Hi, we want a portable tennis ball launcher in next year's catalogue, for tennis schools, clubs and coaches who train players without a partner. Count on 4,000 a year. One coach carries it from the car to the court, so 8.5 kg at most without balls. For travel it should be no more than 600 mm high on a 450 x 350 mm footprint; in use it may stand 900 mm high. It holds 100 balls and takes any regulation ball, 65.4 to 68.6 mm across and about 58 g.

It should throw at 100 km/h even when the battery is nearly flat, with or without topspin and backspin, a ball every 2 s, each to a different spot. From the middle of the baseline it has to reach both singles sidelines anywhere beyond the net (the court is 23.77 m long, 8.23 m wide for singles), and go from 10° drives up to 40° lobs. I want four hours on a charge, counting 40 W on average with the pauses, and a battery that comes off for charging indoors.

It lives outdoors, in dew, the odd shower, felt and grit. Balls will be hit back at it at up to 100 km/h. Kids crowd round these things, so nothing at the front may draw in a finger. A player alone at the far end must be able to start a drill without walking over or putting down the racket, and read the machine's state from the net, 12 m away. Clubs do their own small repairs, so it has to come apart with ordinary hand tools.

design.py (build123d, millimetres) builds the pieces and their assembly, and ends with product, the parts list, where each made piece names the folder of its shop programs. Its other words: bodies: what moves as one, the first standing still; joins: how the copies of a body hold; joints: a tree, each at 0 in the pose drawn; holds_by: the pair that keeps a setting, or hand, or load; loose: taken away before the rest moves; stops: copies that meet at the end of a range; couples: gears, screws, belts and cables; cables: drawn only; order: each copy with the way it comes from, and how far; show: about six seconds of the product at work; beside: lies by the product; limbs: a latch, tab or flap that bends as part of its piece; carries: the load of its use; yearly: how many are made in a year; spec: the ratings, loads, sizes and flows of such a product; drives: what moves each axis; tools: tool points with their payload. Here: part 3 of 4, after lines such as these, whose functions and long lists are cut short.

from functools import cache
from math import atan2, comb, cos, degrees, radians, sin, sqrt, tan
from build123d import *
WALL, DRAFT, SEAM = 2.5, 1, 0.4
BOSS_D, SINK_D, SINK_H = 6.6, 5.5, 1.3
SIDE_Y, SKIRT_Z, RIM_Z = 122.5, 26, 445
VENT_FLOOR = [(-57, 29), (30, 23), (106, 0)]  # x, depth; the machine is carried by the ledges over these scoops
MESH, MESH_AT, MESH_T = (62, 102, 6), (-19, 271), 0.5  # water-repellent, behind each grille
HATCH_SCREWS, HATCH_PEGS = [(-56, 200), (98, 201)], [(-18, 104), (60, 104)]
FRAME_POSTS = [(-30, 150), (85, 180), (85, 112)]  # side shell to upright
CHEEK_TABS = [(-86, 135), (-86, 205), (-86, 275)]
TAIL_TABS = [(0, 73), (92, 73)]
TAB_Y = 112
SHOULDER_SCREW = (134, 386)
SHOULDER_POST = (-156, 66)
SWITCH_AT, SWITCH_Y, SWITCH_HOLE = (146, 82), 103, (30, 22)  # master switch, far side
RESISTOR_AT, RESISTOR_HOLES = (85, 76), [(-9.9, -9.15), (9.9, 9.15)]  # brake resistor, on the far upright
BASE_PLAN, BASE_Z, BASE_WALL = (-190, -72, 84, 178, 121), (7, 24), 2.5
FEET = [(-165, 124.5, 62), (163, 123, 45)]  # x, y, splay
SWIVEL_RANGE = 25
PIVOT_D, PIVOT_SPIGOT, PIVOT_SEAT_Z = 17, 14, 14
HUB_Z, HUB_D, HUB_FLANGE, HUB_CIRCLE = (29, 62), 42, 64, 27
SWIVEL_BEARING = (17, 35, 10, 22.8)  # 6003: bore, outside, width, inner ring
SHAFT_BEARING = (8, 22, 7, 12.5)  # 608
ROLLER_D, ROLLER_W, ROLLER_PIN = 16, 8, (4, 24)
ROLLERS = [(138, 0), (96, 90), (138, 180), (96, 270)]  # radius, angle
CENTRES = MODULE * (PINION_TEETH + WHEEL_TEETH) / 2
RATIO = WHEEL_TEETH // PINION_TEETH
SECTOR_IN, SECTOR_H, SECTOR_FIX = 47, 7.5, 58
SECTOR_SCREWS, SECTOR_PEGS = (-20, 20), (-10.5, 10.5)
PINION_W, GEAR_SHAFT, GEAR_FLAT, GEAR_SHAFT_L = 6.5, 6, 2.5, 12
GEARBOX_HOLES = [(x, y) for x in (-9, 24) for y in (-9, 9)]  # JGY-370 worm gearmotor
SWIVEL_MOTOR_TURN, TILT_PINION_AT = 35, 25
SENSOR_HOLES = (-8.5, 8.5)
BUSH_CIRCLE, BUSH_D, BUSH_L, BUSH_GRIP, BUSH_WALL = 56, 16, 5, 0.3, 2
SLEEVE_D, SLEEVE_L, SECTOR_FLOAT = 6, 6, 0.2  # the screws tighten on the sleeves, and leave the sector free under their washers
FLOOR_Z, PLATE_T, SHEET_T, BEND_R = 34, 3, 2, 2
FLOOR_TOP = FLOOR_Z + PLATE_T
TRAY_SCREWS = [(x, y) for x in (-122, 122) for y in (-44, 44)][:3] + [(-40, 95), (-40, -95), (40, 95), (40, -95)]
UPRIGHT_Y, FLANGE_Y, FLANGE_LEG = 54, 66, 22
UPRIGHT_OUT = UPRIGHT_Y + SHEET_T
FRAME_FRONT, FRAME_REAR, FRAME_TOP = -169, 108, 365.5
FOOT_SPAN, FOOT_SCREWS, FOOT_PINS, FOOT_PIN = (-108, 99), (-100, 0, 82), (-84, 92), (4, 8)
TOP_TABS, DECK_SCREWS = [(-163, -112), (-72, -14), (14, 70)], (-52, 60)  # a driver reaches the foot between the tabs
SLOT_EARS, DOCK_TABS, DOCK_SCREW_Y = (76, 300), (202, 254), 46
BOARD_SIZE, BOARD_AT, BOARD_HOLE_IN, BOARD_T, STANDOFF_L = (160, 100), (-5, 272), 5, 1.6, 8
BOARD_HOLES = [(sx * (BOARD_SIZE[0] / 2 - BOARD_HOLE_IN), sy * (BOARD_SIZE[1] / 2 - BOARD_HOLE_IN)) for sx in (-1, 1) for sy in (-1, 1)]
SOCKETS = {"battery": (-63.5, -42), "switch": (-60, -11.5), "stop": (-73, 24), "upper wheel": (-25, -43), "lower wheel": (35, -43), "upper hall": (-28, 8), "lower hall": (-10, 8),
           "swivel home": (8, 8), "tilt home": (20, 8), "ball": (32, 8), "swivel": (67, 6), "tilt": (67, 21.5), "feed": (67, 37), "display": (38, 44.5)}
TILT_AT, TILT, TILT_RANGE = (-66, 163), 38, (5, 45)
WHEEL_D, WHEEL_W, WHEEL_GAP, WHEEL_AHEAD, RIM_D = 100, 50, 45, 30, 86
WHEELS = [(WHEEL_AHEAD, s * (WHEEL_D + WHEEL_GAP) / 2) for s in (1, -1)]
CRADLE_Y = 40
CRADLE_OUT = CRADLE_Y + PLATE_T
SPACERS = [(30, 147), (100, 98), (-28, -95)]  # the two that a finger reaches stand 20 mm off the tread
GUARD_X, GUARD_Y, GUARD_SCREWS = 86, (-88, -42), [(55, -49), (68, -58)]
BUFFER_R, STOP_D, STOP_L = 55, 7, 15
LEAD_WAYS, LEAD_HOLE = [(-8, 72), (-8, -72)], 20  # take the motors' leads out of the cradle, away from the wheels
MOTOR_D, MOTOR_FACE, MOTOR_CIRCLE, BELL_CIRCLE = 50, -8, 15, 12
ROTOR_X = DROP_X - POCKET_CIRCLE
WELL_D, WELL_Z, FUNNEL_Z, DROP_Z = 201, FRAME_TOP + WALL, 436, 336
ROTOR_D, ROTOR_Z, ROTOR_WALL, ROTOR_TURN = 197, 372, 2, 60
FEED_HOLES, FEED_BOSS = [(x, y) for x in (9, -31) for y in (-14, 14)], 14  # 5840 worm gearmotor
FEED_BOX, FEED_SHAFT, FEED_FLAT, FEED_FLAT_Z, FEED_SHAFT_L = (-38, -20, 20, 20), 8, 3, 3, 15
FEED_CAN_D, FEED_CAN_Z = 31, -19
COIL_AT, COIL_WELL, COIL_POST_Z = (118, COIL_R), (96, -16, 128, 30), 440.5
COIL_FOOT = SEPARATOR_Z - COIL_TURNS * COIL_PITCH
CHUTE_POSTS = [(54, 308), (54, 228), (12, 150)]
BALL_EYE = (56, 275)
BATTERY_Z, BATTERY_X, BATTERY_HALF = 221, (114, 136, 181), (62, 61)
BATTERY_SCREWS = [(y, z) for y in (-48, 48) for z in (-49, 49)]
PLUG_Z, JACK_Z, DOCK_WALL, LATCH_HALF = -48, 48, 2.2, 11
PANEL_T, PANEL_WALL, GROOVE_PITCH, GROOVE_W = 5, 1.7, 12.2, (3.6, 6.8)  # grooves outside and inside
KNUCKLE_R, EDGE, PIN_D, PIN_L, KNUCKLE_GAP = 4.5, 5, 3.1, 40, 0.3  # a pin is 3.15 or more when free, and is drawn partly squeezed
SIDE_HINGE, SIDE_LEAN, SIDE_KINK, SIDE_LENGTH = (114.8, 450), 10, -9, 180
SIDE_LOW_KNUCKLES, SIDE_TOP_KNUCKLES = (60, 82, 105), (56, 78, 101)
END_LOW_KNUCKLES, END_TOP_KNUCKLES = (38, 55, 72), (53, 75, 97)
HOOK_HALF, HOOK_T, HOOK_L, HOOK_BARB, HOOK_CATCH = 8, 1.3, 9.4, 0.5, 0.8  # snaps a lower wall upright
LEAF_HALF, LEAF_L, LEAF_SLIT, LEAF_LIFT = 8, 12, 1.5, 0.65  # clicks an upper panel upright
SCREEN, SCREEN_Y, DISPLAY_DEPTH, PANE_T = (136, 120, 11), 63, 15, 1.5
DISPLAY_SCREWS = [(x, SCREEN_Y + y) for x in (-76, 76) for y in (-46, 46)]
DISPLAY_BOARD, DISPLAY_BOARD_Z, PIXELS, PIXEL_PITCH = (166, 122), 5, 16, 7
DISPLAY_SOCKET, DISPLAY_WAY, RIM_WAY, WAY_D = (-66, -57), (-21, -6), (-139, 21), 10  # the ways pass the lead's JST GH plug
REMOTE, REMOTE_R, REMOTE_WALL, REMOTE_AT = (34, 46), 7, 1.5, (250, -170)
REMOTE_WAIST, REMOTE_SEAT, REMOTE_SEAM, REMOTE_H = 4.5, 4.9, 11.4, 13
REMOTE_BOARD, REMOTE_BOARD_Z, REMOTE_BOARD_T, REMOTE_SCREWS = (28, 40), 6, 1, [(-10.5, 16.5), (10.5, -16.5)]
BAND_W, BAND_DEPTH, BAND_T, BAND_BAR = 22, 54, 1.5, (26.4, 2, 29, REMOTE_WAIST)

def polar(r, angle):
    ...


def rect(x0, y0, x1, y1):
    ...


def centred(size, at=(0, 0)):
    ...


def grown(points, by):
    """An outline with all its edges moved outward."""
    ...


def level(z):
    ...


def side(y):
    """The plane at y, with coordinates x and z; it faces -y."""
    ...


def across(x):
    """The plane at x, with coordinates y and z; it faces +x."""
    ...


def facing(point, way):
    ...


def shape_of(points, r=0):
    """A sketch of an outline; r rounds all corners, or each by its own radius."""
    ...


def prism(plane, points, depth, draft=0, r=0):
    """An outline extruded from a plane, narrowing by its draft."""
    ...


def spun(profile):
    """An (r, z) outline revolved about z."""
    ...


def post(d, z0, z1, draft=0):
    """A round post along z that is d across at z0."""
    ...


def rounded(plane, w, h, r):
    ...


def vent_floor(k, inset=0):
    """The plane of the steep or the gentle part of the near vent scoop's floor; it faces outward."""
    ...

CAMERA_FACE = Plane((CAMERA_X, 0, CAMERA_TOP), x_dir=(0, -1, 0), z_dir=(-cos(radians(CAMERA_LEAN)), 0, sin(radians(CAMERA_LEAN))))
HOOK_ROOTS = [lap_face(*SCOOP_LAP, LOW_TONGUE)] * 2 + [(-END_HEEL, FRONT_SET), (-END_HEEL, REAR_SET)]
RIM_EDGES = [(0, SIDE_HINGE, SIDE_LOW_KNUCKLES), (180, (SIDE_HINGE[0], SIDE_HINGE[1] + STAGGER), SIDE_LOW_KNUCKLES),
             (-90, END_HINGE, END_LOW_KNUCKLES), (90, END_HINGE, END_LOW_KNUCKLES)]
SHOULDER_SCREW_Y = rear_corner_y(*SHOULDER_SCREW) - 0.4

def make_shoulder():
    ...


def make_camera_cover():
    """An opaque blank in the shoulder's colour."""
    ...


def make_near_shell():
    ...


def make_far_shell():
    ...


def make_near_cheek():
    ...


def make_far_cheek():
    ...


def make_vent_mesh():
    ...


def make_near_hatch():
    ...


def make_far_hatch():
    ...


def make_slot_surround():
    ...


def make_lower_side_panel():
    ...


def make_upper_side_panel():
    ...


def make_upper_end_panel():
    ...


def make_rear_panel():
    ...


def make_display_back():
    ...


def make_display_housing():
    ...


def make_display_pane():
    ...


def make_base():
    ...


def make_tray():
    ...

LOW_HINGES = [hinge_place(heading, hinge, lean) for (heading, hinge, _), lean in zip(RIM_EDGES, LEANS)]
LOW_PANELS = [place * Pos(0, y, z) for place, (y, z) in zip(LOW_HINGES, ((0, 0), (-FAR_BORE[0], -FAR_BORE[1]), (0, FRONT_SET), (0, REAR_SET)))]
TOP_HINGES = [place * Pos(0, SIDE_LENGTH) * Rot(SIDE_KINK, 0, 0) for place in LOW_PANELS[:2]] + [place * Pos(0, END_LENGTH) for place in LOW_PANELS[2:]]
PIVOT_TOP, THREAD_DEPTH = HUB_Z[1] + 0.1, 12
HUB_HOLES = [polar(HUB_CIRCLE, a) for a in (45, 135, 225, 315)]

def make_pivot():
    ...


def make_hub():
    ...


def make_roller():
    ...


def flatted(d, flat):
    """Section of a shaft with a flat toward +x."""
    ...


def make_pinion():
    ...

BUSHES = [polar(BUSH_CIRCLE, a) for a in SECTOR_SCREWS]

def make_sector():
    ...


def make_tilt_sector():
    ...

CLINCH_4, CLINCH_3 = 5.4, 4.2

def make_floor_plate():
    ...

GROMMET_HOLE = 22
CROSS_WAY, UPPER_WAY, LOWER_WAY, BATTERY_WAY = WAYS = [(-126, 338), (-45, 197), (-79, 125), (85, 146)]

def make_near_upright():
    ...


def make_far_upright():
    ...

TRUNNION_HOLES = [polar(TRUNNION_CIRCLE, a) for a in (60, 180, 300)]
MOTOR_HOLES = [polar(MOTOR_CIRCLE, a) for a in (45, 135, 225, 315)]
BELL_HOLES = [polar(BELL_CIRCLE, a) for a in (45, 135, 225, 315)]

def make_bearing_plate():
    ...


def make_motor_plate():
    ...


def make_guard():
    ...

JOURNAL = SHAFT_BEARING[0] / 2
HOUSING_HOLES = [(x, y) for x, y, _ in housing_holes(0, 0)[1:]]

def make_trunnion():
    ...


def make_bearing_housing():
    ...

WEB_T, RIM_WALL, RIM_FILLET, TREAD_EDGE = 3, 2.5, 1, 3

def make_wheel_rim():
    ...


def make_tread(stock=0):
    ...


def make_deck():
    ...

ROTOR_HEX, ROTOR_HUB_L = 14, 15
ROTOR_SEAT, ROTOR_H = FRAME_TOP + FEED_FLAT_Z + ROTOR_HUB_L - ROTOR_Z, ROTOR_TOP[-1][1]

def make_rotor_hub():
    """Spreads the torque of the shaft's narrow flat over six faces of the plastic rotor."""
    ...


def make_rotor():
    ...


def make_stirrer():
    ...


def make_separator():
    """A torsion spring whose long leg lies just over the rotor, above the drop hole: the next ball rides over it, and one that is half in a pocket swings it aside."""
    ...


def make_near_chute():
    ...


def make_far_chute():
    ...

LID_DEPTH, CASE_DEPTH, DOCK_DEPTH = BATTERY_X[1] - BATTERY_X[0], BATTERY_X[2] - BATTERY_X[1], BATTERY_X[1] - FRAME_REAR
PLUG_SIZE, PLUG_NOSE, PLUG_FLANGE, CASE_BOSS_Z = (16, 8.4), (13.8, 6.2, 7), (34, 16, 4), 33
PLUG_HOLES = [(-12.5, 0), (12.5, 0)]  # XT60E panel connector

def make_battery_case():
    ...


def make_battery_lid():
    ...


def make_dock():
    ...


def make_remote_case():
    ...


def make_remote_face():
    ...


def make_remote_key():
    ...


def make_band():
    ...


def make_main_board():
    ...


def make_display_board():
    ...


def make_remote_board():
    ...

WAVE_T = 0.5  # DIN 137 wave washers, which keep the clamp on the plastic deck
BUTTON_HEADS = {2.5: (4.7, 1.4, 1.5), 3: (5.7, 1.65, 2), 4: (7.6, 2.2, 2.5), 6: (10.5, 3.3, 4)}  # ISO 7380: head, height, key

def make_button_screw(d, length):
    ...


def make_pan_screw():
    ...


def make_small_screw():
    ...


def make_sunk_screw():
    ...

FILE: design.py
def make_ring(outside, bore, z0, z1):
    with BuildPart() as part:
        with BuildSketch(level(z0)):
            Circle(outside / 2)
            Circle(bore / 2, mode=Mode.SUBTRACT)
        extrude(amount=z1 - z0)
    return part.part


def make_bearing(sizes):
    bore, outside, width, inner = sizes
    ring = lambda a, b: spun([(a + 0.3, 0), (b - 0.3, 0), (b, 0.3), (b, width - 0.3), (b - 0.3, width), (a + 0.3, width), (a, width - 0.3), (a, 0.3)])
    return ring(bore / 2, inner / 2), ring(inner / 2 + 0.25, outside / 2)


def make_clinch_nut(d, shank, body, high):
    return spun([(d / 2, -0.9), (shank / 2, -0.9), (shank / 2, 0), (body / 2, 0), (body / 2, high), (d / 2, high)])


def make_dowel(d, length):
    return spun([(0, 0), (0.4 * d, 0), (d / 2, 0.1 * d), (d / 2, length - 0.1 * d), (0.4 * d, length), (0, length)])


def make_spring_pin():
    r = PIN_D / 2
    return spun([(r - 0.4, 0), (r - 0.2, 0), (r, 0.8), (r, PIN_L - 0.8), (r - 0.2, PIN_L), (r - 0.4, PIN_L)])


def make_foot():
    return spun([(0, 0), (10, 0), (12, 2), (12, BASE_Z[0]), (6.9, BASE_Z[0]), (6.9, 8.5), (7.5, 8.5), (6.9, 10.5), (7.5, 10.5), (6.5, 13), (0, 13)])


def make_spacer():
    with BuildPart() as part:
        with BuildSketch():
            RegularPolygon(4, 6, major_radius=False)
        extrude(amount=2 * CRADLE_Y)
        add([post(4, 0, 10), post(4, 2 * CRADLE_Y - 10, 2 * CRADLE_Y)], mode=Mode.SUBTRACT)
    return part.part


def make_grommet(hole, sheet):
    r = hole / 2
    return spun([(r - 3, -2), (r - 2, -3), (r + 2, -3), (r + 3, -2), (r + 3, 0), (r, 0), (r, sheet), (r + 3, sheet), (r + 3, sheet + 2), (r + 2, sheet + 3), (r - 2, sheet + 3), (r - 3, sheet + 2)])


def make_brake_resistor():
    with BuildPart() as part:
        extrude(shape_of(rect(-14, -13.5, 14, 13.5), 2), amount=2.5)
        extrude(shape_of(rect(-6.8, -13.5, 6.8, 13.5)), amount=14)
        add(side(0) * Pos(0, 7) * post(2, -22, 22))
        with Locations(*RESISTOR_HOLES):
            Hole(1.6, depth=10)
    return part.part


def make_stator():
    with BuildPart() as part:
        add(spun([(4.1, 0), (20.5, 0), (20.5, 28), (10, 28), (10, 31), (MOTOR_D / 2, 31), (MOTOR_D / 2, CRADLE_Y), (6, CRADLE_Y), (6, CRADLE_Y + 2), (4.1, CRADLE_Y + 2)]))
        with Locations(*MOTOR_HOLES):
            add(post(4, CRADLE_Y - 7, CRADLE_Y), mode=Mode.SUBTRACT)
    return part.part


def make_bell():
    tip = -CRADLE_OUT - SHAFT_BEARING[2] + SHEET_T
    with BuildPart() as part:
        add(spun([(0, tip), (JOURNAL - 0.5, tip), (JOURNAL, tip + 0.5), (JOURNAL, MOTOR_FACE), (MOTOR_D / 2 - 2, MOTOR_FACE), (MOTOR_D / 2, MOTOR_FACE + 2), (MOTOR_D / 2, 30),
                  (21, 30), (21, -1), (JOURNAL, -1), (JOURNAL, CRADLE_Y), (0, CRADLE_Y)]))
        with Locations(*BELL_HOLES):
            add(post(3, MOTOR_FACE, MOTOR_FACE + 6), mode=Mode.SUBTRACT)
    return part.part


def make_worm_gearmotor():
    with BuildPart() as part:
        extrude(shape_of(rect(-15, -16, 31, 16), 4), amount=25)
        add(across(31) * Pos(0, 12.6) * spun([(0, 0), (12.2, 0), (12.2, 31), (11, 31), (11, 43), (0, 43)]))
        add([Pos(x, y) * post(3, 0, 7) for x, y in GEARBOX_HOLES] + [post(GEAR_SHAFT + 0.1, 0, 20)], mode=Mode.SUBTRACT)
    return part.part


def make_worm_shaft():
    with BuildPart() as part:
        add(post(GEAR_SHAFT, -2, 19.9))
        extrude(level(-2) * flatted(GEAR_SHAFT, GEAR_FLAT), amount=2 - GEAR_SHAFT_L)
    return part.part


def make_feed_motor():
    with BuildPart() as part:
        extrude(shape_of(rect(*FEED_BOX), 4), amount=-36)
        add(across(FEED_BOX[0]) * Pos(0, FEED_CAN_Z) * spun([(0, 0), (FEED_CAN_D / 2, 0), (FEED_CAN_D / 2, -57), (14, -57), (14, -69), (0, -69)]))
        add(post(FEED_BOSS, 0, 2))
        add([Pos(x, y) * post(4, -8, 0) for x, y in FEED_HOLES] + [post(FEED_SHAFT + 0.1, -30, 2)], mode=Mode.SUBTRACT)
    return part.part


def make_feed_shaft():
    with BuildPart() as part:
        add(post(FEED_SHAFT, -29.9, FEED_FLAT_Z))
        extrude(level(FEED_FLAT_Z) * flatted(FEED_SHAFT, FEED_FLAT), amount=FEED_SHAFT_L - FEED_FLAT_Z)
        add(post(4, FEED_SHAFT_L - 9, FEED_SHAFT_L), mode=Mode.SUBTRACT)
    return part.part


def make_sensor(high):
    """A flange sensor with two holes."""
    with BuildPart() as part:
        extrude(shape_of(rect(-5.5, -12.5, 5.5, 12.5), 2), amount=3)
        extrude(shape_of(rect(-5.5, -5, 5.5, 5), 1), amount=high)
        with Locations(*[(0, y) for y in SENSOR_HOLES]):
            Hole(1.65, depth=10)
    return part.part


PACK_SIZE = (111, 70, 56)


def make_cell_pack():
    """Eighteen 18650 cells and their protection board, in a shrink sleeve."""
    with BuildPart() as part:
        with BuildSketch(side(PACK_SIZE[1] / 2)):
            with Locations((0, PACK_SIZE[2] / 2)):
                RectangleRounded(PACK_SIZE[0], PACK_SIZE[2], 9.2)
        extrude(amount=PACK_SIZE[1])
    return part.part


def barbs(half, z, length):
    """The two catches of a snap-in part, on its ends; they face z and taper away from it."""
    return [prism(side(2), [(s * (half - 0.5), z), (s * (half + 0.5), z), (s * (half - 0.5), z + length)], 4) for s in (1, -1)]


def plug_flange(z):
    with BuildPart() as part:
        extrude(rounded(level(z), *PLUG_FLANGE[:2], 4), amount=PLUG_FLANGE[2])
        with Locations(*PLUG_HOLES):
            Hole(1.25, depth=20)  # M2.5 nuts
    return part.part


def make_battery_plug():
    """The female half: its nose stands out of the lid, into the shroud of the dock's socket."""
    with BuildPart() as part:
        add(plug_flange(WALL))
        add([prism(Plane.XY, centred(PLUG_SIZE), 12), prism(Plane.XY, centred(PLUG_NOSE[:2]), -PLUG_NOSE[2])])
        add([Pos(x, 0) * post(3.5, -PLUG_NOSE[2], 1) for x in (-3.6, 3.6)], mode=Mode.SUBTRACT)
    return part.part


def make_dock_socket():
    """The male half: two pins in a shroud, which ends just short of the lid."""
    face = DOCK_DEPTH - LID_DEPTH - 0.2
    with BuildPart() as part:
        add(plug_flange(-PLUG_FLANGE[2]))
        add(prism(level(-6), centred(PLUG_SIZE), face + 6))
        add(prism(level(face), grown(centred(PLUG_NOSE[:2]), 0.1), -PLUG_NOSE[2] - 0.2), mode=Mode.SUBTRACT)
        add([Pos(x, 0) * post(3.5, -4, face - 0.4) for x in (-3.6, 3.6)])
    return part.part


def make_jack():
    return spun([(0, -13), (3.25, -13), (3.25, -8), (4, -8), (4, 0), (5, 0), (5, 2), (2.8, 2), (2.8, -6), (0, -6)])


def make_jack_nut():
    with BuildPart() as part:
        with BuildSketch():
            RegularPolygon(6.5, 6, major_radius=False)
            Circle(4, mode=Mode.SUBTRACT)
        extrude(amount=4)
    return part.part


def make_rocker_switch():
    with BuildPart() as part:
        extrude(shape_of(grown(centred(SWITCH_HOLE), 1.3)), amount=2)
        extrude(shape_of(grown(centred(SWITCH_HOLE), -0.1)), amount=-20)
        add(prism(side(10), [(-12, 2), (12, 2), (12, 3), (-12, 7)], 20))
        add([prism(level(-20), centred((0.8, 6.3), (x, y)), -9) for x in (-10, 0, 10) for y in (-5.5, 5.5)] + barbs(SWITCH_HOLE[0] / 2, -WALL, -8))
    return part.part


# Where the groups stand
def hinge_pins(place, knuckles):
    return [place * Rot(0, s * 90, 0) * Pos(0, 0, knuckles[2] - PIN_L) for s in (1, -1)]


FLIP = Rot(180, 0, 0)
shot = lambda angle: (-cos(radians(angle)), 0, sin(radians(angle)))
CRADLE = Location(Plane((TILT_AT[0], 0, TILT_AT[1]), shot(TILT), (0, 1, 0)))
WHEEL_PLACES = [CRADLE * Pos(*wheel) for wheel in WHEELS]
NEAR_WEB, FAR_WEB = Location(side(-UPRIGHT_Y)), Location(side(UPRIGHT_OUT))
GEAR_PLACES = [Pos(0, 0, BASE_Z[1]), Location(Plane((TILT_AT[0], -CRADLE_OUT, TILT_AT[1]), shot(TILT_PINION_AT), (0, -1, 0)))]  # swivel, tilt
SECTOR_TURNS, MOTOR_FACE_Z = (0, TILT_PINION_AT - TILT), FLOOR_TOP - BASE_Z[1]
SECTOR_PLACES = [place * Rot(0, 0, turn) for place, turn in zip(GEAR_PLACES, SECTOR_TURNS)]
BUSH_PLACES = [SECTOR_PLACES[1] * Pos(x, y) for x, y in BUSHES]
PINION_PLACES = [place * Pos(CENTRES, 0, MOTOR_FACE_Z) * Rot(0, 0, -RATIO * turn) for place, turn in zip(GEAR_PLACES, SECTOR_TURNS)]
GEARMOTOR_PLACES = [place * Pos(CENTRES, 0, MOTOR_FACE_Z) * Rot(0, 0, turn) for place, turn in zip(GEAR_PLACES, (SWIVEL_MOTOR_TURN, TILT_PINION_AT - 90))]
SENSOR_PLACES = [place * Rot(0, 0, home) * Pos(SECTOR_FIX, 0, MOTOR_FACE_Z) for place, home in zip(GEAR_PLACES, (-SWIVEL_RANGE, TILT_PINION_AT - TILT_RANGE[0]))]
SENSOR_PLACES.append(NEAR_WEB * Pos(*BALL_EYE, SHEET_T))
HOUSING_PLACES = [NEAR_WEB * Pos(*TILT_AT, SHEET_T), FAR_WEB * Pos(*TILT_AT) * FLIP] + [place * Pos(0, 0, -CRADLE_OUT) * FLIP for place in WHEEL_PLACES]

TRUNNION_PLACES = [CRADLE * Pos(0, 0, -CRADLE_OUT) * FLIP, CRADLE * Pos(0, 0, CRADLE_OUT)]
ROLLER_PLACES = [Rot(0, 0, a) * Pos(r, 0, BASE_Z[1] + ROLLER_D / 2) * Rot(0, 90, 0) for r, a in ROLLERS]
FEEDER, BATTERY = Pos(ROTOR_X, 0, FRAME_TOP), Location(across(BATTERY_X[1])) * Pos(0, BATTERY_Z)
ROTOR = Pos(ROTOR_X, 0, ROTOR_Z) * Rot(0, 0, ROTOR_TURN)
STIRRER_PLACE = ROTOR * Pos(0, 0, ROTOR_SEAT + WALL + BUTTON_HEADS[4][1]) * Rot(0, 0, 180)
RESISTOR = FAR_WEB * Pos(*RESISTOR_AT) * FLIP
MESH_FACE = Plane(Location(vent_floor(0, WALL + MESH_T)) * Pos(MESH_AT[0] - VENT_FLOOR[0][0], MESH_AT[1]))
MESH_PLACES = [Location(Plane(*(Vector(v.X, s * v.Y, v.Z) for v in (MESH_FACE.origin, MESH_FACE.x_dir, MESH_FACE.z_dir)))) for s in (1, -1)]
BOARD = Location(Plane((BOARD_AT[0], UPRIGHT_Y + STANDOFF_L, BOARD_AT[1]), (-1, 0, 0), (0, 1, 0)))
SURROUND = Location(Plane((FRAME_FRONT, 0, 0), (0, -1, 0), (-1, 0, 0)))
DISPLAY = LOW_PANELS[2]
REMOTE_LEAN = degrees(atan2((REMOTE[0] - BAND_W) / 2, REMOTE_WAIST + BAND_DEPTH + BAND_T / 2))
REMOTE_PLACE = Pos(*REMOTE_AT) * Rot(0, 0, -150) * Rot(0, 90 - REMOTE_LEAN, 0) * Pos(-REMOTE[0] / 2, 0, -REMOTE_WAIST)
SIDES = (-1, 1)
KNUCKLES = [knuckles for _, _, knuckles in RIM_EDGES] + [SIDE_TOP_KNUCKLES] * 2 + [END_TOP_KNUCKLES] * 2

if __name__ == "__main__":
    m3, m3_short, m4, m6 = make_button_screw(3, 8), make_button_screw(3, 6), make_button_screw(4, 8), make_button_screw(6, 12)
    m2_5, pan, sunk, washer = make_button_screw(2.5, 6), make_pan_screw(), make_sunk_screw(), make_ring(22, 6.6, 0, 2)
    nut_4, nut_3, standoff = make_clinch_nut(4, CLINCH_4, 7.9, 2), make_clinch_nut(3, CLINCH_3, 6.3, 1.5), make_ring(CLINCH_3, 3, 0, STANDOFF_L)
    swivel_inner, swivel_outer = make_bearing(SWIVEL_BEARING)
    shaft_inner, shaft_outer = make_bearing(SHAFT_BEARING)
    foot, roller, roller_pin, hinge_pin, magnet = make_foot(), make_roller(), make_dowel(*ROLLER_PIN), make_spring_pin(), post(6, 0, 3)
    pinion, gearmotor, worm_shaft, home_sensor = make_pinion(), make_worm_gearmotor(), make_worm_shaft(), make_sensor(4)
    bush, sleeve = make_ring(BUSH_D, SLEEVE_D - BUSH_GRIP, 0, BUSH_L), make_ring(SLEEVE_D, 3.2, 0, SLEEVE_L)
    mudguard_washer, m3_long = make_ring(20, 3.2, 0, 1), make_button_screw(3, 10)
    housing, trunnion, spacer = make_bearing_housing(), make_trunnion(), make_spacer()
    grommet, lead_grommet, mesh = make_grommet(GROMMET_HOLE, SHEET_T), make_grommet(LEAD_HOLE, PLATE_T), make_vent_mesh()
    wave_washer, foot_pin = make_ring(9, 4.3, 0, WAVE_T), make_ring(FOOT_PIN[0] + 0.08, 2.4, 0, FOOT_PIN[1])  # the pin is 4.4 when free
    stator, bell, rim, tread = make_stator(), make_bell(), make_wheel_rim(), make_tread()
    lower_side, upper_side, upper_end = make_lower_side_panel(), make_upper_side_panel(), make_upper_end_panel()
    assembly = Compound(children=[
        Location() * make_base(),  # Base-1
        *[Pos(x, s * y) * foot for x, y, _ in FEET for s in SIDES],  # Foot
        Location() * make_pivot(),  # Pivot-1
        *[place * washer for place in (Pos(0, 0, PIVOT_SEAT_Z) * FLIP, Pos(0, 0, PIVOT_TOP))],  # Pivot washer
        *[place * m6 for place in (Pos(0, 0, PIVOT_SEAT_Z - 2) * FLIP, Pos(0, 0, PIVOT_TOP + 2))],  # Pivot screw, thread lock
        *[Pos(0, 0, z) * swivel_inner for z in (HUB_Z[0], HUB_Z[1] - SWIVEL_BEARING[2])],  # Swivel bearing inner ring
        *[Pos(0, 0, z) * swivel_outer for z in (HUB_Z[0], HUB_Z[1] - SWIVEL_BEARING[2])],  # Swivel bearing outer ring
        Location() * make_hub(),  # Hub-1
        *[Pos(x, y, FLOOR_Z) * FLIP * m4 for x, y in HUB_HOLES],  # Hub screw, thread lock
        Location() * make_tray(),  # Tray-1
        *[place * roller for place in ROLLER_PLACES],  # Roller
        *[place * Pos(0, 0, -ROLLER_PIN[1] / 2) * roller_pin for place in ROLLER_PLACES],  # Roller pin
        Pos(0, 0, FLOOR_Z) * make_floor_plate(),  # Floor plate-1
        *[Pos(x, y, FLOOR_TOP) * pan for x, y in TRAY_SCREWS],  # Tray screw
        SECTOR_PLACES[0] * make_sector(),  # Sector-1
        SECTOR_PLACES[1] * make_tilt_sector(),  # Tilt sector-1
        *[place * Pos(SECTOR_FIX, 0, WALL) * magnet for place in SECTOR_PLACES],  # Home magnet
        *[SECTOR_PLACES[0] * Pos(*polar(SECTOR_FIX, a), WALL) * pan for a in SECTOR_SCREWS],  # Swivel sector screw
        *[place * bush for place in BUSH_PLACES],  # Tilt bush
        *[place * sleeve for place in BUSH_PLACES],  # Bush sleeve
        *[place * Pos(0, 0, SLEEVE_L) * mudguard_washer for place in BUSH_PLACES],  # Bush washer
        *[place * Pos(0, 0, SLEEVE_L + 1) * m3_long for place in BUSH_PLACES],  # Tilt sector screw, thread lock
        *[place * gearmotor for place in GEARMOTOR_PLACES],  # Worm gearmotor
        *[place * worm_shaft for place in PINION_PLACES],  # Worm gearmotor shaft
        *[place * Pos(0, 0, -GEAR_SHAFT_L) * pinion for place in PINION_PLACES],  # Pinion
        *[place * Pos(x, y, -t) * FLIP * m3 for place, t in zip(GEARMOTOR_PLACES, (PLATE_T, SHEET_T)) for x, y in GEARBOX_HOLES],  # Gearmotor screw, thread lock
        *[place * home_sensor for place in SENSOR_PLACES[:2]],  # Home sensor
        SENSOR_PLACES[2] * make_sensor(7),  # Ball sensor-1
        *[place * Pos(0, y, 3) * m3_short for place in SENSOR_PLACES for y in SENSOR_HOLES],  # Sensor screw
        NEAR_WEB * make_near_upright(),  # Near upright-1
        FAR_WEB * make_far_upright(),  # Far upright-1
        *[place * grommet for place in [NEAR_WEB * Pos(*CROSS_WAY)] + [FAR_WEB * Pos(*way) for way in WAYS]],  # Grommet
        *[Pos(x, s * FLANGE_Y, FLOOR_Z) * FLIP * nut_4 for s in SIDES for x in FOOT_SCREWS],  # Floor nut
        *[Pos(x, s * FLANGE_Y, FLOOR_TOP + SHEET_T) * m4 for s in SIDES for x in FOOT_SCREWS],  # Upright screw, thread lock
        *[Pos(x, s * FLANGE_Y, FLOOR_Z - 1.5) * foot_pin for s in SIDES for x in FOOT_PINS],  # Upright pin
        RESISTOR * make_brake_resistor(),  # Brake resistor-1
        *[RESISTOR * Pos(x, y, 2.5) * m3_short for x, y in RESISTOR_HOLES],  # Resistor screw, thread lock
        *[place * housing for place in HOUSING_PLACES],  # Bearing housing
        *[place * Pos(x, y, -t) * FLIP * m3 for place, t in zip(HOUSING_PLACES, (SHEET_T, SHEET_T, PLATE_T, PLATE_T)) for x, y in HOUSING_HOLES],  # Housing screw, thread lock
        *[place * Pos(0, 0, -SHEET_T) * shaft_inner for place in HOUSING_PLACES],  # Shaft bearing inner ring
        *[place * Pos(0, 0, -SHEET_T) * shaft_outer for place in HOUSING_PLACES],  # Shaft bearing outer ring
        CRADLE * Pos(0, 0, -CRADLE_OUT) * make_bearing_plate(),  # Bearing plate-1
        CRADLE * Pos(0, 0, CRADLE_Y) * make_motor_plate(),  # Motor plate-1
        *[place * trunnion for place in TRUNNION_PLACES],  # Trunnion
        *[place * Pos(x, y, -PLATE_T) * FLIP * m3 for place in TRUNNION_PLACES for x, y in TRUNNION_HOLES],  # Trunnion screw, thread lock
        *[CRADLE * Pos(x, y, -CRADLE_Y) * spacer for x, y in SPACERS],  # Cradle spacer
        *[CRADLE * facing((x, y, s * CRADLE_OUT), (0, 0, s)) * m4 for s in SIDES for x, y in SPACERS],  # Spacer screw, thread lock
        CRADLE * Location(Plane((GUARD_X, 0, 0), (0, 1, 0), (-1, 0, 0))) * make_guard(),  # Launcher guard-1
        *[CRADLE * facing((x, y, s * (CRADLE_Y - SHEET_T)), (0, 0, -s)) * nut_3 for s in SIDES for x, y in GUARD_SCREWS],  # Guard nut
        *[CRADLE * facing((x, y, s * CRADLE_OUT), (0, 0, s)) * m3 for s in SIDES for x, y in GUARD_SCREWS],  # Guard screw, thread lock
        CRADLE * Pos(BUFFER_R, 0, CRADLE_OUT) * make_ring(STOP_D, 4, 0, STOP_L),  # Stop post-1
        CRADLE * Pos(BUFFER_R, 0, CRADLE_OUT) * make_ring(10, STOP_D - 0.3, STOP_L - 8, STOP_L),  # Tilt buffer-1
        CRADLE * Pos(BUFFER_R, 0, CRADLE_Y) * FLIP * m4,  # Stop screw, thread lock-1
        *[CRADLE * Pos(x, y, CRADLE_Y) * lead_grommet for x, y in LEAD_WAYS],  # Lead grommet
        *[place * stator for place in WHEEL_PLACES],  # Wheel motor stator
        *[place * bell for place in WHEEL_PLACES],  # Wheel motor rotor
        *[place * Pos(x, y, CRADLE_OUT) * m4 for place in WHEEL_PLACES for x, y in MOTOR_HOLES],  # Stator screw, thread lock
        *[place * rim for place in WHEEL_PLACES],  # Wheel rim
        *[place * tread for place in WHEEL_PLACES],  # Tread
        *[place * Pos(x, y, MOTOR_FACE - WEB_T) * FLIP * m3 for place in WHEEL_PLACES for x, y in BELL_HOLES],  # Wheel screw, thread lock
        Location() * make_near_chute(),  # Near chute-1
        Location() * make_far_chute(),  # Far chute-1
        *[facing((x, s * UPRIGHT_OUT, z), (0, s, 0)) * pan for s in SIDES for x, z in CHUTE_POSTS],  # Chute screw
        Location() * make_deck(),  # Deck-1
        *[Pos(x, s * FLANGE_Y, FRAME_TOP - SHEET_T) * FLIP * nut_4 for s in SIDES for x in DECK_SCREWS],  # Deck nut
        *[Pos(x, s * FLANGE_Y, WELL_Z) * wave_washer for s in SIDES for x in DECK_SCREWS],  # Deck wave washer
        *[Pos(x, s * FLANGE_Y, WELL_Z + WAVE_T) * m4 for s in SIDES for x in DECK_SCREWS],  # Deck screw
        FEEDER * make_feed_motor(),  # Feed gearmotor-1
        FEEDER * Rot(0, 0, ROTOR_TURN) * make_feed_shaft(),  # Feed gearmotor shaft-1
        *[FEEDER * Pos(x, y, WALL) * wave_washer for x, y in FEED_HOLES],  # Feed motor wave washer
        *[FEEDER * Pos(x, y, WALL + WAVE_T) * m4 for x, y in FEED_HOLES],  # Feed motor screw
        ROTOR * Pos(0, 0, ROTOR_SEAT - ROTOR_HUB_L) * make_rotor_hub(),  # Rotor hub-1
        ROTOR * make_rotor(),  # Feed rotor-1
        ROTOR * Pos(0, 0, ROTOR_SEAT + WALL) * make_button_screw(4, 12),  # Rotor screw, thread lock-1
        STIRRER_PLACE * make_stirrer(),  # Stirrer-1
        Pos(*COIL_AT, COIL_FOOT) * make_separator(),  # Separator-1
        Pos(*COIL_AT, COIL_POST_Z) * mudguard_washer,  # Separator washer-1
        Pos(*COIL_AT, COIL_POST_Z + 1) * pan,  # Separator screw-1
        *[BOARD * Pos(x, y, -STANDOFF_L) * standoff for x, y in BOARD_HOLES],  # Board standoff
        BOARD * make_main_board(),  # Main board-1
        *[BOARD * Pos(x, y, BOARD_T) * m3 for x, y in BOARD_HOLES],  # Board screw
        BATTERY * make_dock(),  # Dock-1
        BATTERY * Pos(0, PLUG_Z, -DOCK_DEPTH) * make_dock_socket(),  # Dock socket-1
        *[facing((FRAME_REAR + WALL, s * DOCK_SCREW_Y, z), (1, 0, 0)) * pan for s in SIDES for z in DOCK_TABS],  # Dock screw
        BATTERY * make_battery_lid(),  # Battery lid-1
        BATTERY * make_battery_case(),  # Battery case-1
        BATTERY * Pos(0, 0, WALL - LID_DEPTH) * make_cell_pack(),  # Cell pack-1
        BATTERY * Pos(0, PLUG_Z, -LID_DEPTH) * make_battery_plug(),  # Battery plug-1
        *[BATTERY * Pos(x, PLUG_Z) * seat * m2_5 for seat in (Pos(0, 0, WALL - DOCK_DEPTH), Pos(0, 0, -LID_DEPTH) * FLIP) for x, _ in PLUG_HOLES],  # Connector screw
        BATTERY * prism(level(CASE_DEPTH - 2.2), centred((80, 50)), -9),  # Pack pad-1
        BATTERY * Pos(0, JACK_Z - 4, CASE_DEPTH) * make_jack(),  # Charging socket-1
        BATTERY * Pos(0, JACK_Z - 4, CASE_DEPTH - 2.2) * FLIP * make_jack_nut(),  # Socket nut-1
        *[BATTERY * Pos(x, y, CASE_BOSS_Z - WALL) * FLIP * pan for x, y in BATTERY_SCREWS],  # Battery screw
        SURROUND * make_slot_surround(),  # Slot surround-1
        *[SURROUND * Pos(s * FLANGE_Y, z, WALL) * pan for s in SIDES for z in SLOT_EARS],  # Surround screw
        Location() * make_near_shell(),  # Near shell-1
        Location() * make_far_shell(),  # Far shell-1
        *[place * mesh for place in MESH_PLACES],  # Vent mesh
        Location() * make_near_cheek(),  # Near cheek-1
        Location() * make_far_cheek(),  # Far cheek-1
        *[facing((x, s * (TAB_Y - WALL), z), (0, -s, 0)) * pan for s in SIDES for x, z in CHEEK_TABS + TAIL_TABS],  # Cheek screw
        *[facing((x, s * (UPRIGHT_OUT + WALL), z), (0, s, 0)) * pan for s in SIDES for x, z in FRAME_POSTS],  # Shell screw
        Location(Plane((SWITCH_AT[0], SWITCH_Y, SWITCH_AT[1]), (1, 0, 0), (0, 1, 0))) * make_rocker_switch(),  # Master switch-1
        Location(side(WALL - SIDE_Y)) * make_near_hatch(),  # Near hatch-1
        Rot(0, 0, 180) * Location(side(WALL - SIDE_Y)) * make_far_hatch(),  # Far hatch-1
        *[facing((x, s * (SIDE_Y - 0.3), z), (0, s, 0)) * sunk for s in SIDES for x, z in HATCH_SCREWS],  # Hatch screw
        Location() * make_shoulder(),  # Shoulder-1
        *[Pos(SHOULDER_POST[0], s * SHOULDER_POST[1], FRAME_TOP + WALL) * pan for s in SIDES],  # Shoulder front screw
        *[facing((SHOULDER_SCREW[0], s * SHOULDER_SCREW_Y, SHOULDER_SCREW[1]), (0, s, 0)) * sunk for s in SIDES],  # Shoulder side screw
        Location(CAMERA_FACE) * Pos(0, -20) * make_camera_cover(),  # Camera cover-1
        *[place * lower_side for place in LOW_PANELS[:2]],  # Lower side panel
        LOW_PANELS[3] * make_rear_panel(),  # Lower rear panel-1
        DISPLAY * make_display_back(),  # Display back-1
        DISPLAY * Pos(0, SCREEN_Y, DISPLAY_BOARD_Z) * make_display_board(),  # Display board-1
        DISPLAY * make_display_housing(),  # Display housing-1
        DISPLAY * Pos(0, SCREEN_Y, DISPLAY_DEPTH - PANE_T) * make_display_pane(),  # Display window-1
        *[DISPLAY * Pos(x, y) * FLIP * sunk for x, y in DISPLAY_SCREWS],  # Display screw
        *[place * upper_side for place in TOP_HINGES[:2]],  # Upper side panel
        *[place * upper_end for place in TOP_HINGES[2:]],  # Upper end panel
        *[pin * hinge_pin for place, knuckles in zip(LOW_HINGES + TOP_HINGES, KNUCKLES) for pin in hinge_pins(place, knuckles)],  # Hinge pin
        REMOTE_PLACE * make_remote_case(),  # Remote case-1
        REMOTE_PLACE * Pos(0, 0, REMOTE_BOARD_Z) * make_remote_board(),  # Remote board-1
        REMOTE_PLACE * make_remote_face(),  # Remote face-1
        REMOTE_PLACE * make_remote_key(),  # Remote key-1
        *[REMOTE_PLACE * Pos(x, y, REMOTE_SEAT) * FLIP * make_small_screw() for x, y in REMOTE_SCREWS],  # Remote screw
        REMOTE_PLACE * make_band(),  # Wrist band-1
    ])


def copies(piece, first, last=None):
    return [f"{piece}-{k}" for k in range(first, (last or first) + 1)]


def spot(place, *point):
    return [round(v, 3) for v in (place * Pos(*point)).position] if point else spot(place, 0, 0, 0)


def aim(place, *way):
    return [round(v, 5) for v in (place * Pos(*way)).position - place.position]


def put(names, way=None, travel=40):
    return {"put": names if isinstance(names, list) else [names], **({"from": way, "travel": travel} if way else {})}


def made(piece, material, finish, **more):
    return piece, {"folder": piece.lower().replace(" ", "_"), "material": material, "finish": finish, **more}


def tapped(d, pitch, points, z0, z1):
    return [{"male": False, "d": d, "pitch": pitch, "from": [x, y, z0], "to": [x, y, z1]} for x, y in points]


def hinge(name, on_body, moves, place, way, **more):
    return {"name": name, "type": "hinge", "on": on_body, "moves": moves, "at": spot(place), "axis": aim(place, *way), **more}


UP, DOWN, NEAR, FAR, FRONT, REAR = [0, 0, 1], [0, 0, -1], [0, -1, 0], [0, 1, 0], [-1, 0, 0], [1, 0, 0]
LIGHT, PANEL, GREY, DARK, BLACK = "#c9c9c7 plastic", "#b4b4b2 plastic", "#7d7e7d plastic", "#3c3d3e plastic", "black plastic"
SHEET, BAR = "aluminium 5052-H32", "aluminium 6061-T6"
WHEEL_MOTOR = "brushless outrunner motor 5045, 460 KV, 21.6 V, 160 W, long 8 mm shaft, with Hall sensors"
WORM_MOTOR = "worm gear motor JGY-370, 24 V, 10 W, 90:1, 66 rpm, 0.35 N m, self-locking, with open-collector encoder and suppression capacitors"
FEED_MOTOR = "worm gear motor 5840-31ZY, 24 V, 30 W, 500:1, 16 rpm, 7 N m, shaft tapped M4, with open-collector encoder and suppression capacitors"
SUNK_SCREW = {"bought": "countersunk tapping screw ISO 7050 ST2.9x13", "material": "steel", "finish": "blackened steel", "grams": 0.5,
              "threads": [{"male": True, "d": 2.9, "pitch": -1.1, "from": [0, 0, -SINK_H], "to": [0, 0, -13]}]}
STANDARD = {
    "TAPPING 2.9x9.5": ["Tray screw", "Swivel sector screw", "Chute screw", "Separator screw", "Dock screw", "Battery screw", "Surround screw", "Cheek screw", "Shell screw", "Shoulder front screw"],
    "TAPPING 2.2x6.5": ["Remote screw"], "ISO7380 M3x6": ["Sensor screw", "Resistor screw, thread lock"], "ISO7380 M3x10": ["Tilt sector screw, thread lock"],
    "ISO7380 M3x8": ["Gearmotor screw, thread lock", "Housing screw, thread lock", "Trunnion screw, thread lock", "Guard screw, thread lock", "Wheel screw, thread lock", "Board screw"],
    "ISO7380 M4x8": ["Hub screw, thread lock", "Upright screw, thread lock", "Spacer screw, thread lock", "Stator screw, thread lock", "Stop screw, thread lock", "Deck screw", "Feed motor screw"],
    "ISO7380 M2.5x6": ["Connector screw"], "ISO7380 M4x12": ["Rotor screw, thread lock"], "DIN137 M4": ["Deck wave washer", "Feed motor wave washer"],
    "ISO7380 M6x12": ["Pivot screw, thread lock"], "CLINCH M4": ["Floor nut", "Deck nut"], "CLINCH M3": ["Guard nut"], "STANDOFF M3x8": ["Board standoff"],
    "BEARING 6003": ["Swivel bearing inner ring", "Swivel bearing outer ring"], "BEARING 608": ["Shaft bearing inner ring", "Shaft bearing outer ring"],
    "ISO2338 4x24": ["Roller pin"], "MAGNET 6x3": ["Home magnet"],
    "JACK 5.5x2.1": ["Charging socket"], "ISO4035 M8x1": ["Socket nut"]}
SECTORS = ["Sector-1", "Tilt sector-1"]

# The hopper folds inward: upper sides, lower sides, upper ends, then the rear panel and the display
WALLS = ["near", "far", "front", "rear"]
LOWER = ["Lower side panel-1", "Lower side panel-2", "Display back-1", "Lower rear panel-1"]
UPPER = ["Upper side panel-1", "Upper side panel-2", "Upper end panel-1", "Upper end panel-2"]
FOLDS = {"near upper fold": 180 + SIDE_KINK, "far upper fold": 180 + SIDE_KINK, "near lower fold": 99.9, "far lower fold": 96,
         "rear upper fold": 180, "front upper fold": 180, "rear lower fold": 97.8, "front lower fold": 82.8}
CATCH_LIFTS = {"lower": 3.4, "upper": 3.3}


def fold(wall, tier):
    k, name = WALLS.index(wall), f"{wall} {tier} fold"
    before = {n: FOLDS[n] for n in list(FOLDS)[:list(FOLDS).index(name)]}
    place, on_body, pin, panel = (LOW_HINGES[k], "body", 2 * k + 1, LOWER[k]) if tier == "lower" else (TOP_HINGES[k], f"{wall} lower wall", 2 * k + 9, UPPER[k])
    # Each wall is folded once those before it lie flat; the end walls' ears would brush a standing side wall
    return hinge(name, on_body, f"{wall} {tier} wall", place, (-1, 0, 0), range=[0, FOLDS[name]], holds_by=[f"Hinge pin-{pin}", panel],
                 after={**before, f"{wall} {tier} catch": CATCH_LIFTS[tier]})


def catches(k):
    """A wall's hook and its upper panel's leaf. Both have ramps and give way to a firm push: 1.2 N m at the hook, 0.3 at the leaf."""
    y, z = HOOK_ROOTS[k][0], HOOK_ROOTS[k][1] if k < 2 else 0
    return [{"name": f"{WALLS[k]} lower catch", "of": LOWER[k], "box": [[-HOOK_HALF - 0.2, y - 1, z - HOOK_L - 3], [HOOK_HALF + 0.2, y + HOOK_T + 0.4, z - 0.4]],
             "at": spot(LOW_PANELS[k], 0, y + HOOK_T / 2, z), "axis": aim(LOW_PANELS[k], 1, 0, 0), "range": [0, CATCH_LIFTS["lower"]]},
            {"name": f"{WALLS[k]} upper catch", "of": UPPER[k], "box": [[-LEAF_HALF - 0.5, -3, 3], [LEAF_HALF + 0.5, LEAF_L - 0.3, 8]],
             "at": spot(TOP_HINGES[k], 0, LEAF_L, PANEL_T - 0.8), "axis": aim(TOP_HINGES[k], -1, 0, 0), "range": [0, CATCH_LIFTS["upper"]]}]


def pins_in(k):
    place = (LOW_HINGES + TOP_HINGES)[k]
    return [put(f"Hinge pin-{2 * k + 1 + i}", aim(place, s, 0, 0), PIN_L + 2) for i, s in enumerate((1, -1))]


def housing_in(k, way):
    """The housing goes onto its plate; the bearing and three screws follow from the other side."""
    back = [-v for v in way]
    return [put(f"Bearing housing-{k}", way), put([f"Shaft bearing inner ring-{k}", f"Shaft bearing outer ring-{k}"], back), put(copies("Housing screw, thread lock", 3 * k - 2, 3 * k), back)]


def wheel_on(k):
    return [put([f"Wheel motor stator-{k}", f"Wheel motor rotor-{k}"], NEAR, 100), put(copies("Stator screw, thread lock", 4 * k - 3, 4 * k), FAR),
            {"group": f"wheel {k}", "steps": [put(f"Wheel rim-{k}"), {"put": [f"Tread-{k}"], "in_place": "poured"}]},
            put(f"@wheel {k}", NEAR, 90), put(copies("Wheel screw, thread lock", 4 * k - 3, 4 * k), NEAR)]


def gear_drive_on(k, out):
    back = [-v for v in out]
    return [put([f"Worm gearmotor-{k}", f"Worm gearmotor shaft-{k}"], out), put(copies("Gearmotor screw, thread lock", 4 * k - 3, 4 * k), back), put(f"Pinion-{k}", back),
            put(f"Home sensor-{k}", out), put(copies("Sensor screw", 2 * k - 1, 2 * k), out)]


def flank_on(k, name, out):
    back = [-v for v in out]
    switch = [put("Master switch-1", out)] * (k == 2)
    return [{"group": f"{name} flank", "steps": [put(f"{name} shell-1"), put(f"Vent mesh-{k}", back), put(f"{name} cheek-1", out), put(copies("Cheek screw", 5 * k - 4, 5 * k), back), *switch]},
            put(f"@{name} flank", out, 130), put(copies("Shell screw", 3 * k - 2, 3 * k), out, 80), put(f"{name} hatch-1", out), put(copies("Hatch screw", 2 * k - 1, 2 * k), out)]


HOOK_WAYS = [NEAR, FAR, UP, UP]
ORDER = [
    put("Base-1"), put(copies("Foot", 1, 4), DOWN), put("Pivot-1", UP), put("Pivot washer-1", DOWN), put("Pivot screw, thread lock-1", DOWN),
    put("Sector-1", UP), put("Home magnet-1", UP), put(copies("Swivel sector screw", 1, 2), UP),
    {"group": "floor", "steps": [
        put("Floor plate-1"), put(copies("Floor nut", 1, 6), DOWN), put("Hub-1", UP), put(copies("Hub screw, thread lock", 1, 4), DOWN),
        put(["Swivel bearing inner ring-1", "Swivel bearing outer ring-1"], DOWN), put(["Swivel bearing inner ring-2", "Swivel bearing outer ring-2"], UP), *gear_drive_on(1, UP)]},
    put("Tray-1", UP, 60),
    *[step for k, place in enumerate(ROLLER_PLACES, 1) for step in ({"group": f"roller {k}", "steps": [put(f"Roller pin-{k}"), put(f"Roller-{k}", aim(place, 0, 0, 1))]}, put(f"@roller {k}", UP))],
    put("@floor", UP, 70), put(copies("Tray screw", 1, len(TRAY_SCREWS)), UP), put("Pivot washer-2", UP), put("Pivot screw, thread lock-2", UP),
    {"group": "far frame", "steps": [put("Far upright-1"), put(copies("Deck nut", 3, 4), DOWN, 10), put(copies("Board standoff", 1, 4), NEAR), put(copies("Grommet", 2, 5), FAR), *housing_in(2, FAR)]},
    put("@far frame", UP, 60), put(copies("Upright pin", 3, 4), UP), put(copies("Upright screw, thread lock", 4, 6), UP),
    put("Brake resistor-1", FAR), put(copies("Resistor screw, thread lock", 1, 2), FAR),
    {"group": "guard", "steps": [put("Launcher guard-1"), put(copies("Guard nut", 1, 2), FAR, 10), put(copies("Guard nut", 3, 4), NEAR, 10)]},
    {"group": "bearing side", "steps": [put("Bearing plate-1"), put("Trunnion-1", NEAR), put(copies("Trunnion screw, thread lock", 1, 3), FAR), *housing_in(3, NEAR), *housing_in(4, NEAR),
                                        put("Tilt sector-1", NEAR), put("Home magnet-2", NEAR),
                                        *[put(copies(piece, 1, 2), NEAR) for piece in ("Tilt bush", "Bush sleeve", "Bush washer", "Tilt sector screw, thread lock")]]},
    {"group": "cradle", "steps": [
        put("Motor plate-1"), put("Trunnion-2", FAR), put(copies("Trunnion screw, thread lock", 4, 6), NEAR), put("Stop post-1", FAR), put("Stop screw, thread lock-1", NEAR), put("Tilt buffer-1", FAR),
        put(copies("Lead grommet", 1, 2), FAR), *wheel_on(1), *wheel_on(2),
        put(copies("Cradle spacer", 1, 3), NEAR, 90), put(copies("Spacer screw, thread lock", 4, 6), FAR), put("@guard", aim(CRADLE, 1, 0, 0), 60), put(copies("Guard screw, thread lock", 3, 4), FAR),
        put("@bearing side", NEAR), put(copies("Spacer screw, thread lock", 1, 3), NEAR), put(copies("Guard screw, thread lock", 1, 2), NEAR)]},
    {"put": ["@cradle"], "path": [[0, -22, 0], [0, 0, 300]]},
    {"group": "near frame", "steps": [put("Near upright-1"), put(copies("Deck nut", 1, 2), DOWN, 10), put("Grommet-1", NEAR), *housing_in(1, NEAR), *gear_drive_on(2, NEAR),
                                      put("Ball sensor-1", NEAR), put(copies("Sensor screw", 5, 6), NEAR)]},
    {"put": ["@near frame"], "path": [[0, -13, 0], [0, 0, 340]]}, put(copies("Upright pin", 1, 2), UP), put(copies("Upright screw, thread lock", 1, 3), UP),
    put("Near chute-1", REAR, 180), put(copies("Chute screw", 1, 3), NEAR), put("Far chute-1", REAR, 180), put(copies("Chute screw", 4, 6), FAR),
    put("Main board-1", FAR), put(copies("Board screw", 1, 4), FAR),
    {"group": "dock", "steps": [put("Dock-1"), put("Dock socket-1", FRONT), put(copies("Connector screw", 1, 2), REAR)]}, put("@dock", REAR), put(copies("Dock screw", 1, 4), REAR),
    {"group": "feeder", "steps": [put("Deck-1"), put(["Feed gearmotor-1", "Feed gearmotor shaft-1"], DOWN, 60),
                                  put(copies("Feed motor wave washer", 1, 4), UP), put(copies("Feed motor screw", 1, 4), UP)]},
    put("@feeder", UP, 90), put(copies("Deck wave washer", 1, 4), UP), put(copies("Deck screw", 1, 4), UP), put("Rotor hub-1", UP), put("Feed rotor-1", UP, 90), put("Rotor screw, thread lock-1", UP, 60),
    put("Separator-1", UP), put("Separator washer-1", UP), put("Separator screw-1", UP), put("Stirrer-1", UP, 60),
    put("Slot surround-1", FRONT), put(copies("Surround screw", 1, 4), FRONT),
    *flank_on(1, "Near", NEAR), *flank_on(2, "Far", FAR),
    put("Shoulder-1", UP, 180), put(copies("Shoulder front screw", 1, 2), UP, 90), put("Shoulder side screw-1", NEAR), put("Shoulder side screw-2", FAR), put("Camera cover-1", FRONT),
    *[step for k, name in enumerate(LOWER[:3]) for step in (put(name, HOOK_WAYS[k]), *pins_in(k))],
    # The display lead was plugged into the main board before the far flank went on, and came up through the shoulder; it is plugged into the display before this is closed
    {"group": "display", "steps": [put("Display housing-1"), put("Display window-1", FRONT), put("Display board-1", REAR)]}, put("@display", FRONT), put(copies("Display screw", 1, 4), REAR),
    put(LOWER[3], HOOK_WAYS[3]), *pins_in(3),
    *[step for k, name in enumerate(UPPER) for step in (put(name, aim(TOP_HINGES[k], 0, 0, 1)), *pins_in(k + 4))],
    {"group": "battery case", "steps": [put("Battery case-1"), put("Charging socket-1", REAR), put("Socket nut-1", FRONT), put("Pack pad-1", FRONT)]},
    {"group": "battery", "steps": [put("Battery lid-1"), put("Battery plug-1", REAR), put(copies("Connector screw", 3, 4), FRONT), put("Cell pack-1", REAR, 70),
                                   put("@battery case", REAR, 70), put(copies("Battery screw", 1, 4), FRONT, 70)]},
    put("@battery", REAR, 110),

    {"group": "remote", "steps": [put("Remote face-1"), *[put(names, aim(REMOTE_PLACE, 0, 0, -1), 20) for names in ("Remote key-1", "Remote board-1", "Remote case-1", copies("Remote screw", 1, 2))],
                                  {"put": ["Wrist band-1"], "in_place": "threaded"}]},
    put("@remote", UP)]


def cable(d, finish, first, leave, *points, arrive=NEAR):
    """A cable from its first point; a point is (x, y, z) on the body or (x, y, z, the link that it is on)."""
    stations = [first, *points]
    places = [Vector(*p[:3]) for p in stations]
    ways = [Vector(*leave)] + [(b - a).normalized() + (c - b).normalized() for a, b, c in zip(places, places[1:], places[2:])] + [Vector(*arrive)]
    return {"d": d, "finish": finish, "through": [[p[3] if len(p) > 3 else "body", list(p[:3]), [round(v, 3) for v in way.normalized()]] for p, way in zip(stations, ways)]}


def plug(name, rise=20, shift=(0, 0), toward=(0, 0)):
    """The end of a cable: over a socket of the main board, and down into it."""
    x, y = (a + b for a, b in zip(SOCKETS[name], shift))
    return spot(BOARD, x + toward[0], y + toward[1], rise), spot(BOARD, x, y, BOARD_T)


def in_grommet(at, dx, dz, s=1):
    """A point in a grommet of the far upright, or of the near one."""
    return at[0] + dx, s * (UPRIGHT_Y + SHEET_T / 2), at[1] + dz


def wheel_lead(k, shift):
    """The start of a wheel motor's lead, its heading, and its way through the motor plate and along this toward the tilt axis."""
    (x, y), s = LEAD_WAYS[k], (1, -1)[k]
    on_cradle = lambda *point: (*spot(CRADLE, *point), "cradle")
    return (on_cradle(WHEEL_AHEAD - MOTOR_D / 2, y + s * (4 + shift), 33.5), aim(CRADLE, -1, 0, 0), on_cradle(x - shift, y + s * shift / 2, CRADLE_Y + 1.5),
            on_cradle(x + 2 - 1.3 * shift, y - s * 16, CRADLE_OUT + 6.5))


def terminal(column, row):
    return SWITCH_AT[0] + 10 * column, SWITCH_Y - 29, SWITCH_AT[1] + 5.5 * row


RED, SLEEVE, SIGNAL = "red plastic", "black plastic", "grey plastic"
on_display = lambda *point: (*spot(DISPLAY, *point), "front lower wall")

# Rails: battery 21.6 V (25.2 full), 15 A, by the dock socket, fuse and one pole of the master switch;
#   by its other pole 5 V, 3 A from the step-down converter (display, encoders, sensors), 12 V, 0.1 A (gate drivers) and 3.3 V, 0.8 A (controller and radio).
# Switched off, the controller and gate drivers are dead at once, whatever the wheels generate, and the first pole lays the brake resistor across the bridges:
#   15 A at first, and the wheels lose three quarters of their energy every 1.7 s.
# Each cable is drawn to its socket on the board, without the plug's housing
# Wheel motors, 10 A each and 12 A at peak, started in turn, and held by the controller to 7600 rpm and to 15 A from the battery: a three-phase bridge, the "wheel" cable, and the "hall" cable for their sensors.
# Swivel and tilt gear motors, 1.4 A each, and feed gear motor, 2 A: a DRV8871 and one six-core cable that also carries the encoder. A stalled feed backs off and tries again.
# Home switches and ball sensor: a three-core cable each to a pulled-up input. Display: a pair for 5 V and ground, and a cable of three data lines.
# All of these ride in the body, so no cable crosses the swivel
CABLES = [
    *[cable(3, finish, spot(BATTERY, 3.6 * s, PLUG_Z, -DOCK_DEPTH - 6), (-1, 0, -1), (95 - s, 4 * s + 6, 158), (87, 30, 145 - 2 * s), in_grommet(BATTERY_WAY, 2, -2 * s), (76 - 2 * s, 82, 160), (66 - 2 * s, 94, 200),
            *plug("battery", 28, (2.5 * s, 0), (-2, -10))) for s, finish in ((1, RED), (-1, SLEEVE))],
    *[cable(3, RED, terminal(column, -1), NEAR, (140 + 10 * column, 54, 98), (118 + 2 * s, 78, 136), (106 + 2 * s, 98, 205),
            *plug("switch", 32, (0, -2.5 * s), (-14, -8))) for s, column in ((-1, 0), (1, 1))],
    cable(2.5, RED, terminal(1, -1), (0.6, -1, 0), (SWITCH_AT[0] + 16, SWITCH_Y - 38, SWITCH_AT[1]), terminal(1, 1), arrive=(-0.6, 1, 0)),
    cable(2.5, RED, terminal(0, 1), NEAR, (134, 62, 104), (112, 82, 140), (100, 98, 210), *plug("stop", 26, (0, 2), (-10, -8))),
    cable(2.5, RED, terminal(-1, -1), NEAR, (124, 62, 60), (100, 63, 47), spot(RESISTOR, 0, 22, 7), arrive=UP),
    cable(2.5, SLEEVE, spot(RESISTOR, 0, -22, 7), (0.5, 0.5, 1), (100, 82, 130), (97, 94, 205), *plug("stop", 24, (0, -2), (-10, -12))),
    cable(4, SLEEVE, *wheel_lead(0, 2), in_grommet(UPPER_WAY, -1, 2), (-40, 76, 190), (-6, 88, 202), *plug("upper wheel", 24, toward=(5, -5))),
    cable(3, SIGNAL, *wheel_lead(0, -2), in_grommet(UPPER_WAY, 2, -2), (-38, 80, 196), (-8, 86, 222), (12, 87, 258), *plug("upper hall", 21, toward=(2, -6))),
    cable(4, SLEEVE, *wheel_lead(1, 2), in_grommet(LOWER_WAY, 2, -1), (-72, 78, 142), (-60, 90, 182), *plug("lower wheel", 22, toward=(4, -12))),
    cable(3, SIGNAL, *wheel_lead(1, -2), in_grommet(LOWER_WAY, -2, 1), (-76, 82, 146), (-46, 95, 186), (-16, 87, 236), *plug("lower hall", 22, toward=(2, -8))),
    cable(3.5, SLEEVE, spot(GEARMOTOR_PLACES[0], 74, 0, 12.6), aim(GEARMOTOR_PLACES[0], 1, 0, 0), (152, 60, 56), (128, 80, 58), (60, 90, 82), (14, 102, 135), (-62, 98, 196), (-72, 88, 236),
          *plug("swivel", 22, toward=(0, -10))),
    cable(2.5, SIGNAL, spot(SENSOR_PLACES[0], 0, 0, 4), UP, (54, -12, 76), (74, 26, 112), in_grommet(BATTERY_WAY, -3, 0), (62, 78, 162), (4, 86, 215), *plug("swivel home", 22, toward=(0, -10))),
    cable(3.5, SLEEVE, spot(GEARMOTOR_PLACES[1], 74, 0, 12.6), aim(GEARMOTOR_PLACES[1], 1, 0, 0), (-138, -76, 305), (-134, -76, 334), in_grommet(CROSS_WAY, -3, 3, -1), in_grommet(CROSS_WAY, -3, 3), (-112, 84, 328),
          *plug("tilt", 22, toward=(8, 6))),
    cable(2.5, SIGNAL, spot(SENSOR_PLACES[1], 0, 0, 4), NEAR, (-112, -76, 186), (-114, -76, 285), (-124, -76, 324), in_grommet(CROSS_WAY, -3, -3, -1), in_grommet(CROSS_WAY, -3, -3), (-108, 82, 318), (-56, 86, 288),
          *plug("tilt home", 20, toward=(8, 0))),
    cable(2.5, SIGNAL, spot(SENSOR_PLACES[2], 0, 0, 7), NEAR, (40, -78, 284), (-30, -76, 318), (-106, -74, 340), in_grommet(CROSS_WAY, 3, 3, -1), in_grommet(CROSS_WAY, 3, 3), (-104, 80, 338), (-46, 85, 306),
          *plug("ball", 20, toward=(0, 8))),
    cable(3.5, SLEEVE, spot(FEEDER, FEED_BOX[0] - 63, 14, FEED_CAN_Z), FAR, (-112, 34, 340), in_grommet(CROSS_WAY, 3, -3), (-106, 78, 330), *plug("feed", 20, toward=(6, 3))),
    # The display lead hangs in a drip loop before it rises to its socket
    *[cable(2, finish, on_display(DISPLAY_SOCKET[0] + s, SCREEN_Y + DISPLAY_SOCKET[1], DISPLAY_BOARD_Z + BOARD_T + 1), aim(DISPLAY, 0, -1, 0), on_display(-54, s - 5, 7.8),
            on_display(-28 - s, DISPLAY_WAY[1] + s, 7.5), on_display(DISPLAY_WAY[0] - s, DISPLAY_WAY[1], 0), (RIM_WAY[0] + 1, RIM_WAY[1] + s, 456), (RIM_WAY[0], RIM_WAY[1] + s, RIM_Z - 4),
            (-126 + s, 30, 406), (-124 + s, 82, 378), (-122 + s, 94, 310), (-102, 94, 284 + s), (-78 - s, 91, 306), *plug("display", 22, (s, 0), (10, 2))) for s, finish in ((1.1, SLEEVE), (-1.1, SIGNAL))],
    *[cable(2.5, finish, spot(BATTERY, 3.6 * s, PLUG_Z, 12 - LID_DEPTH), REAR, spot(BATTERY, 3.6 * s, -PACK_SIZE[1] / 2, 4), arrive=UP) for s, finish in ((1, RED), (-1, SLEEVE))],
    cable(2, SLEEVE, spot(BATTERY, 0, JACK_Z - 4, CASE_DEPTH - 13), FRONT, spot(BATTERY, 0, PACK_SIZE[1] / 2, 22), arrive=DOWN)]

product = {
    "name": "Portable tennis ball launcher",
    "yearly": 4000,
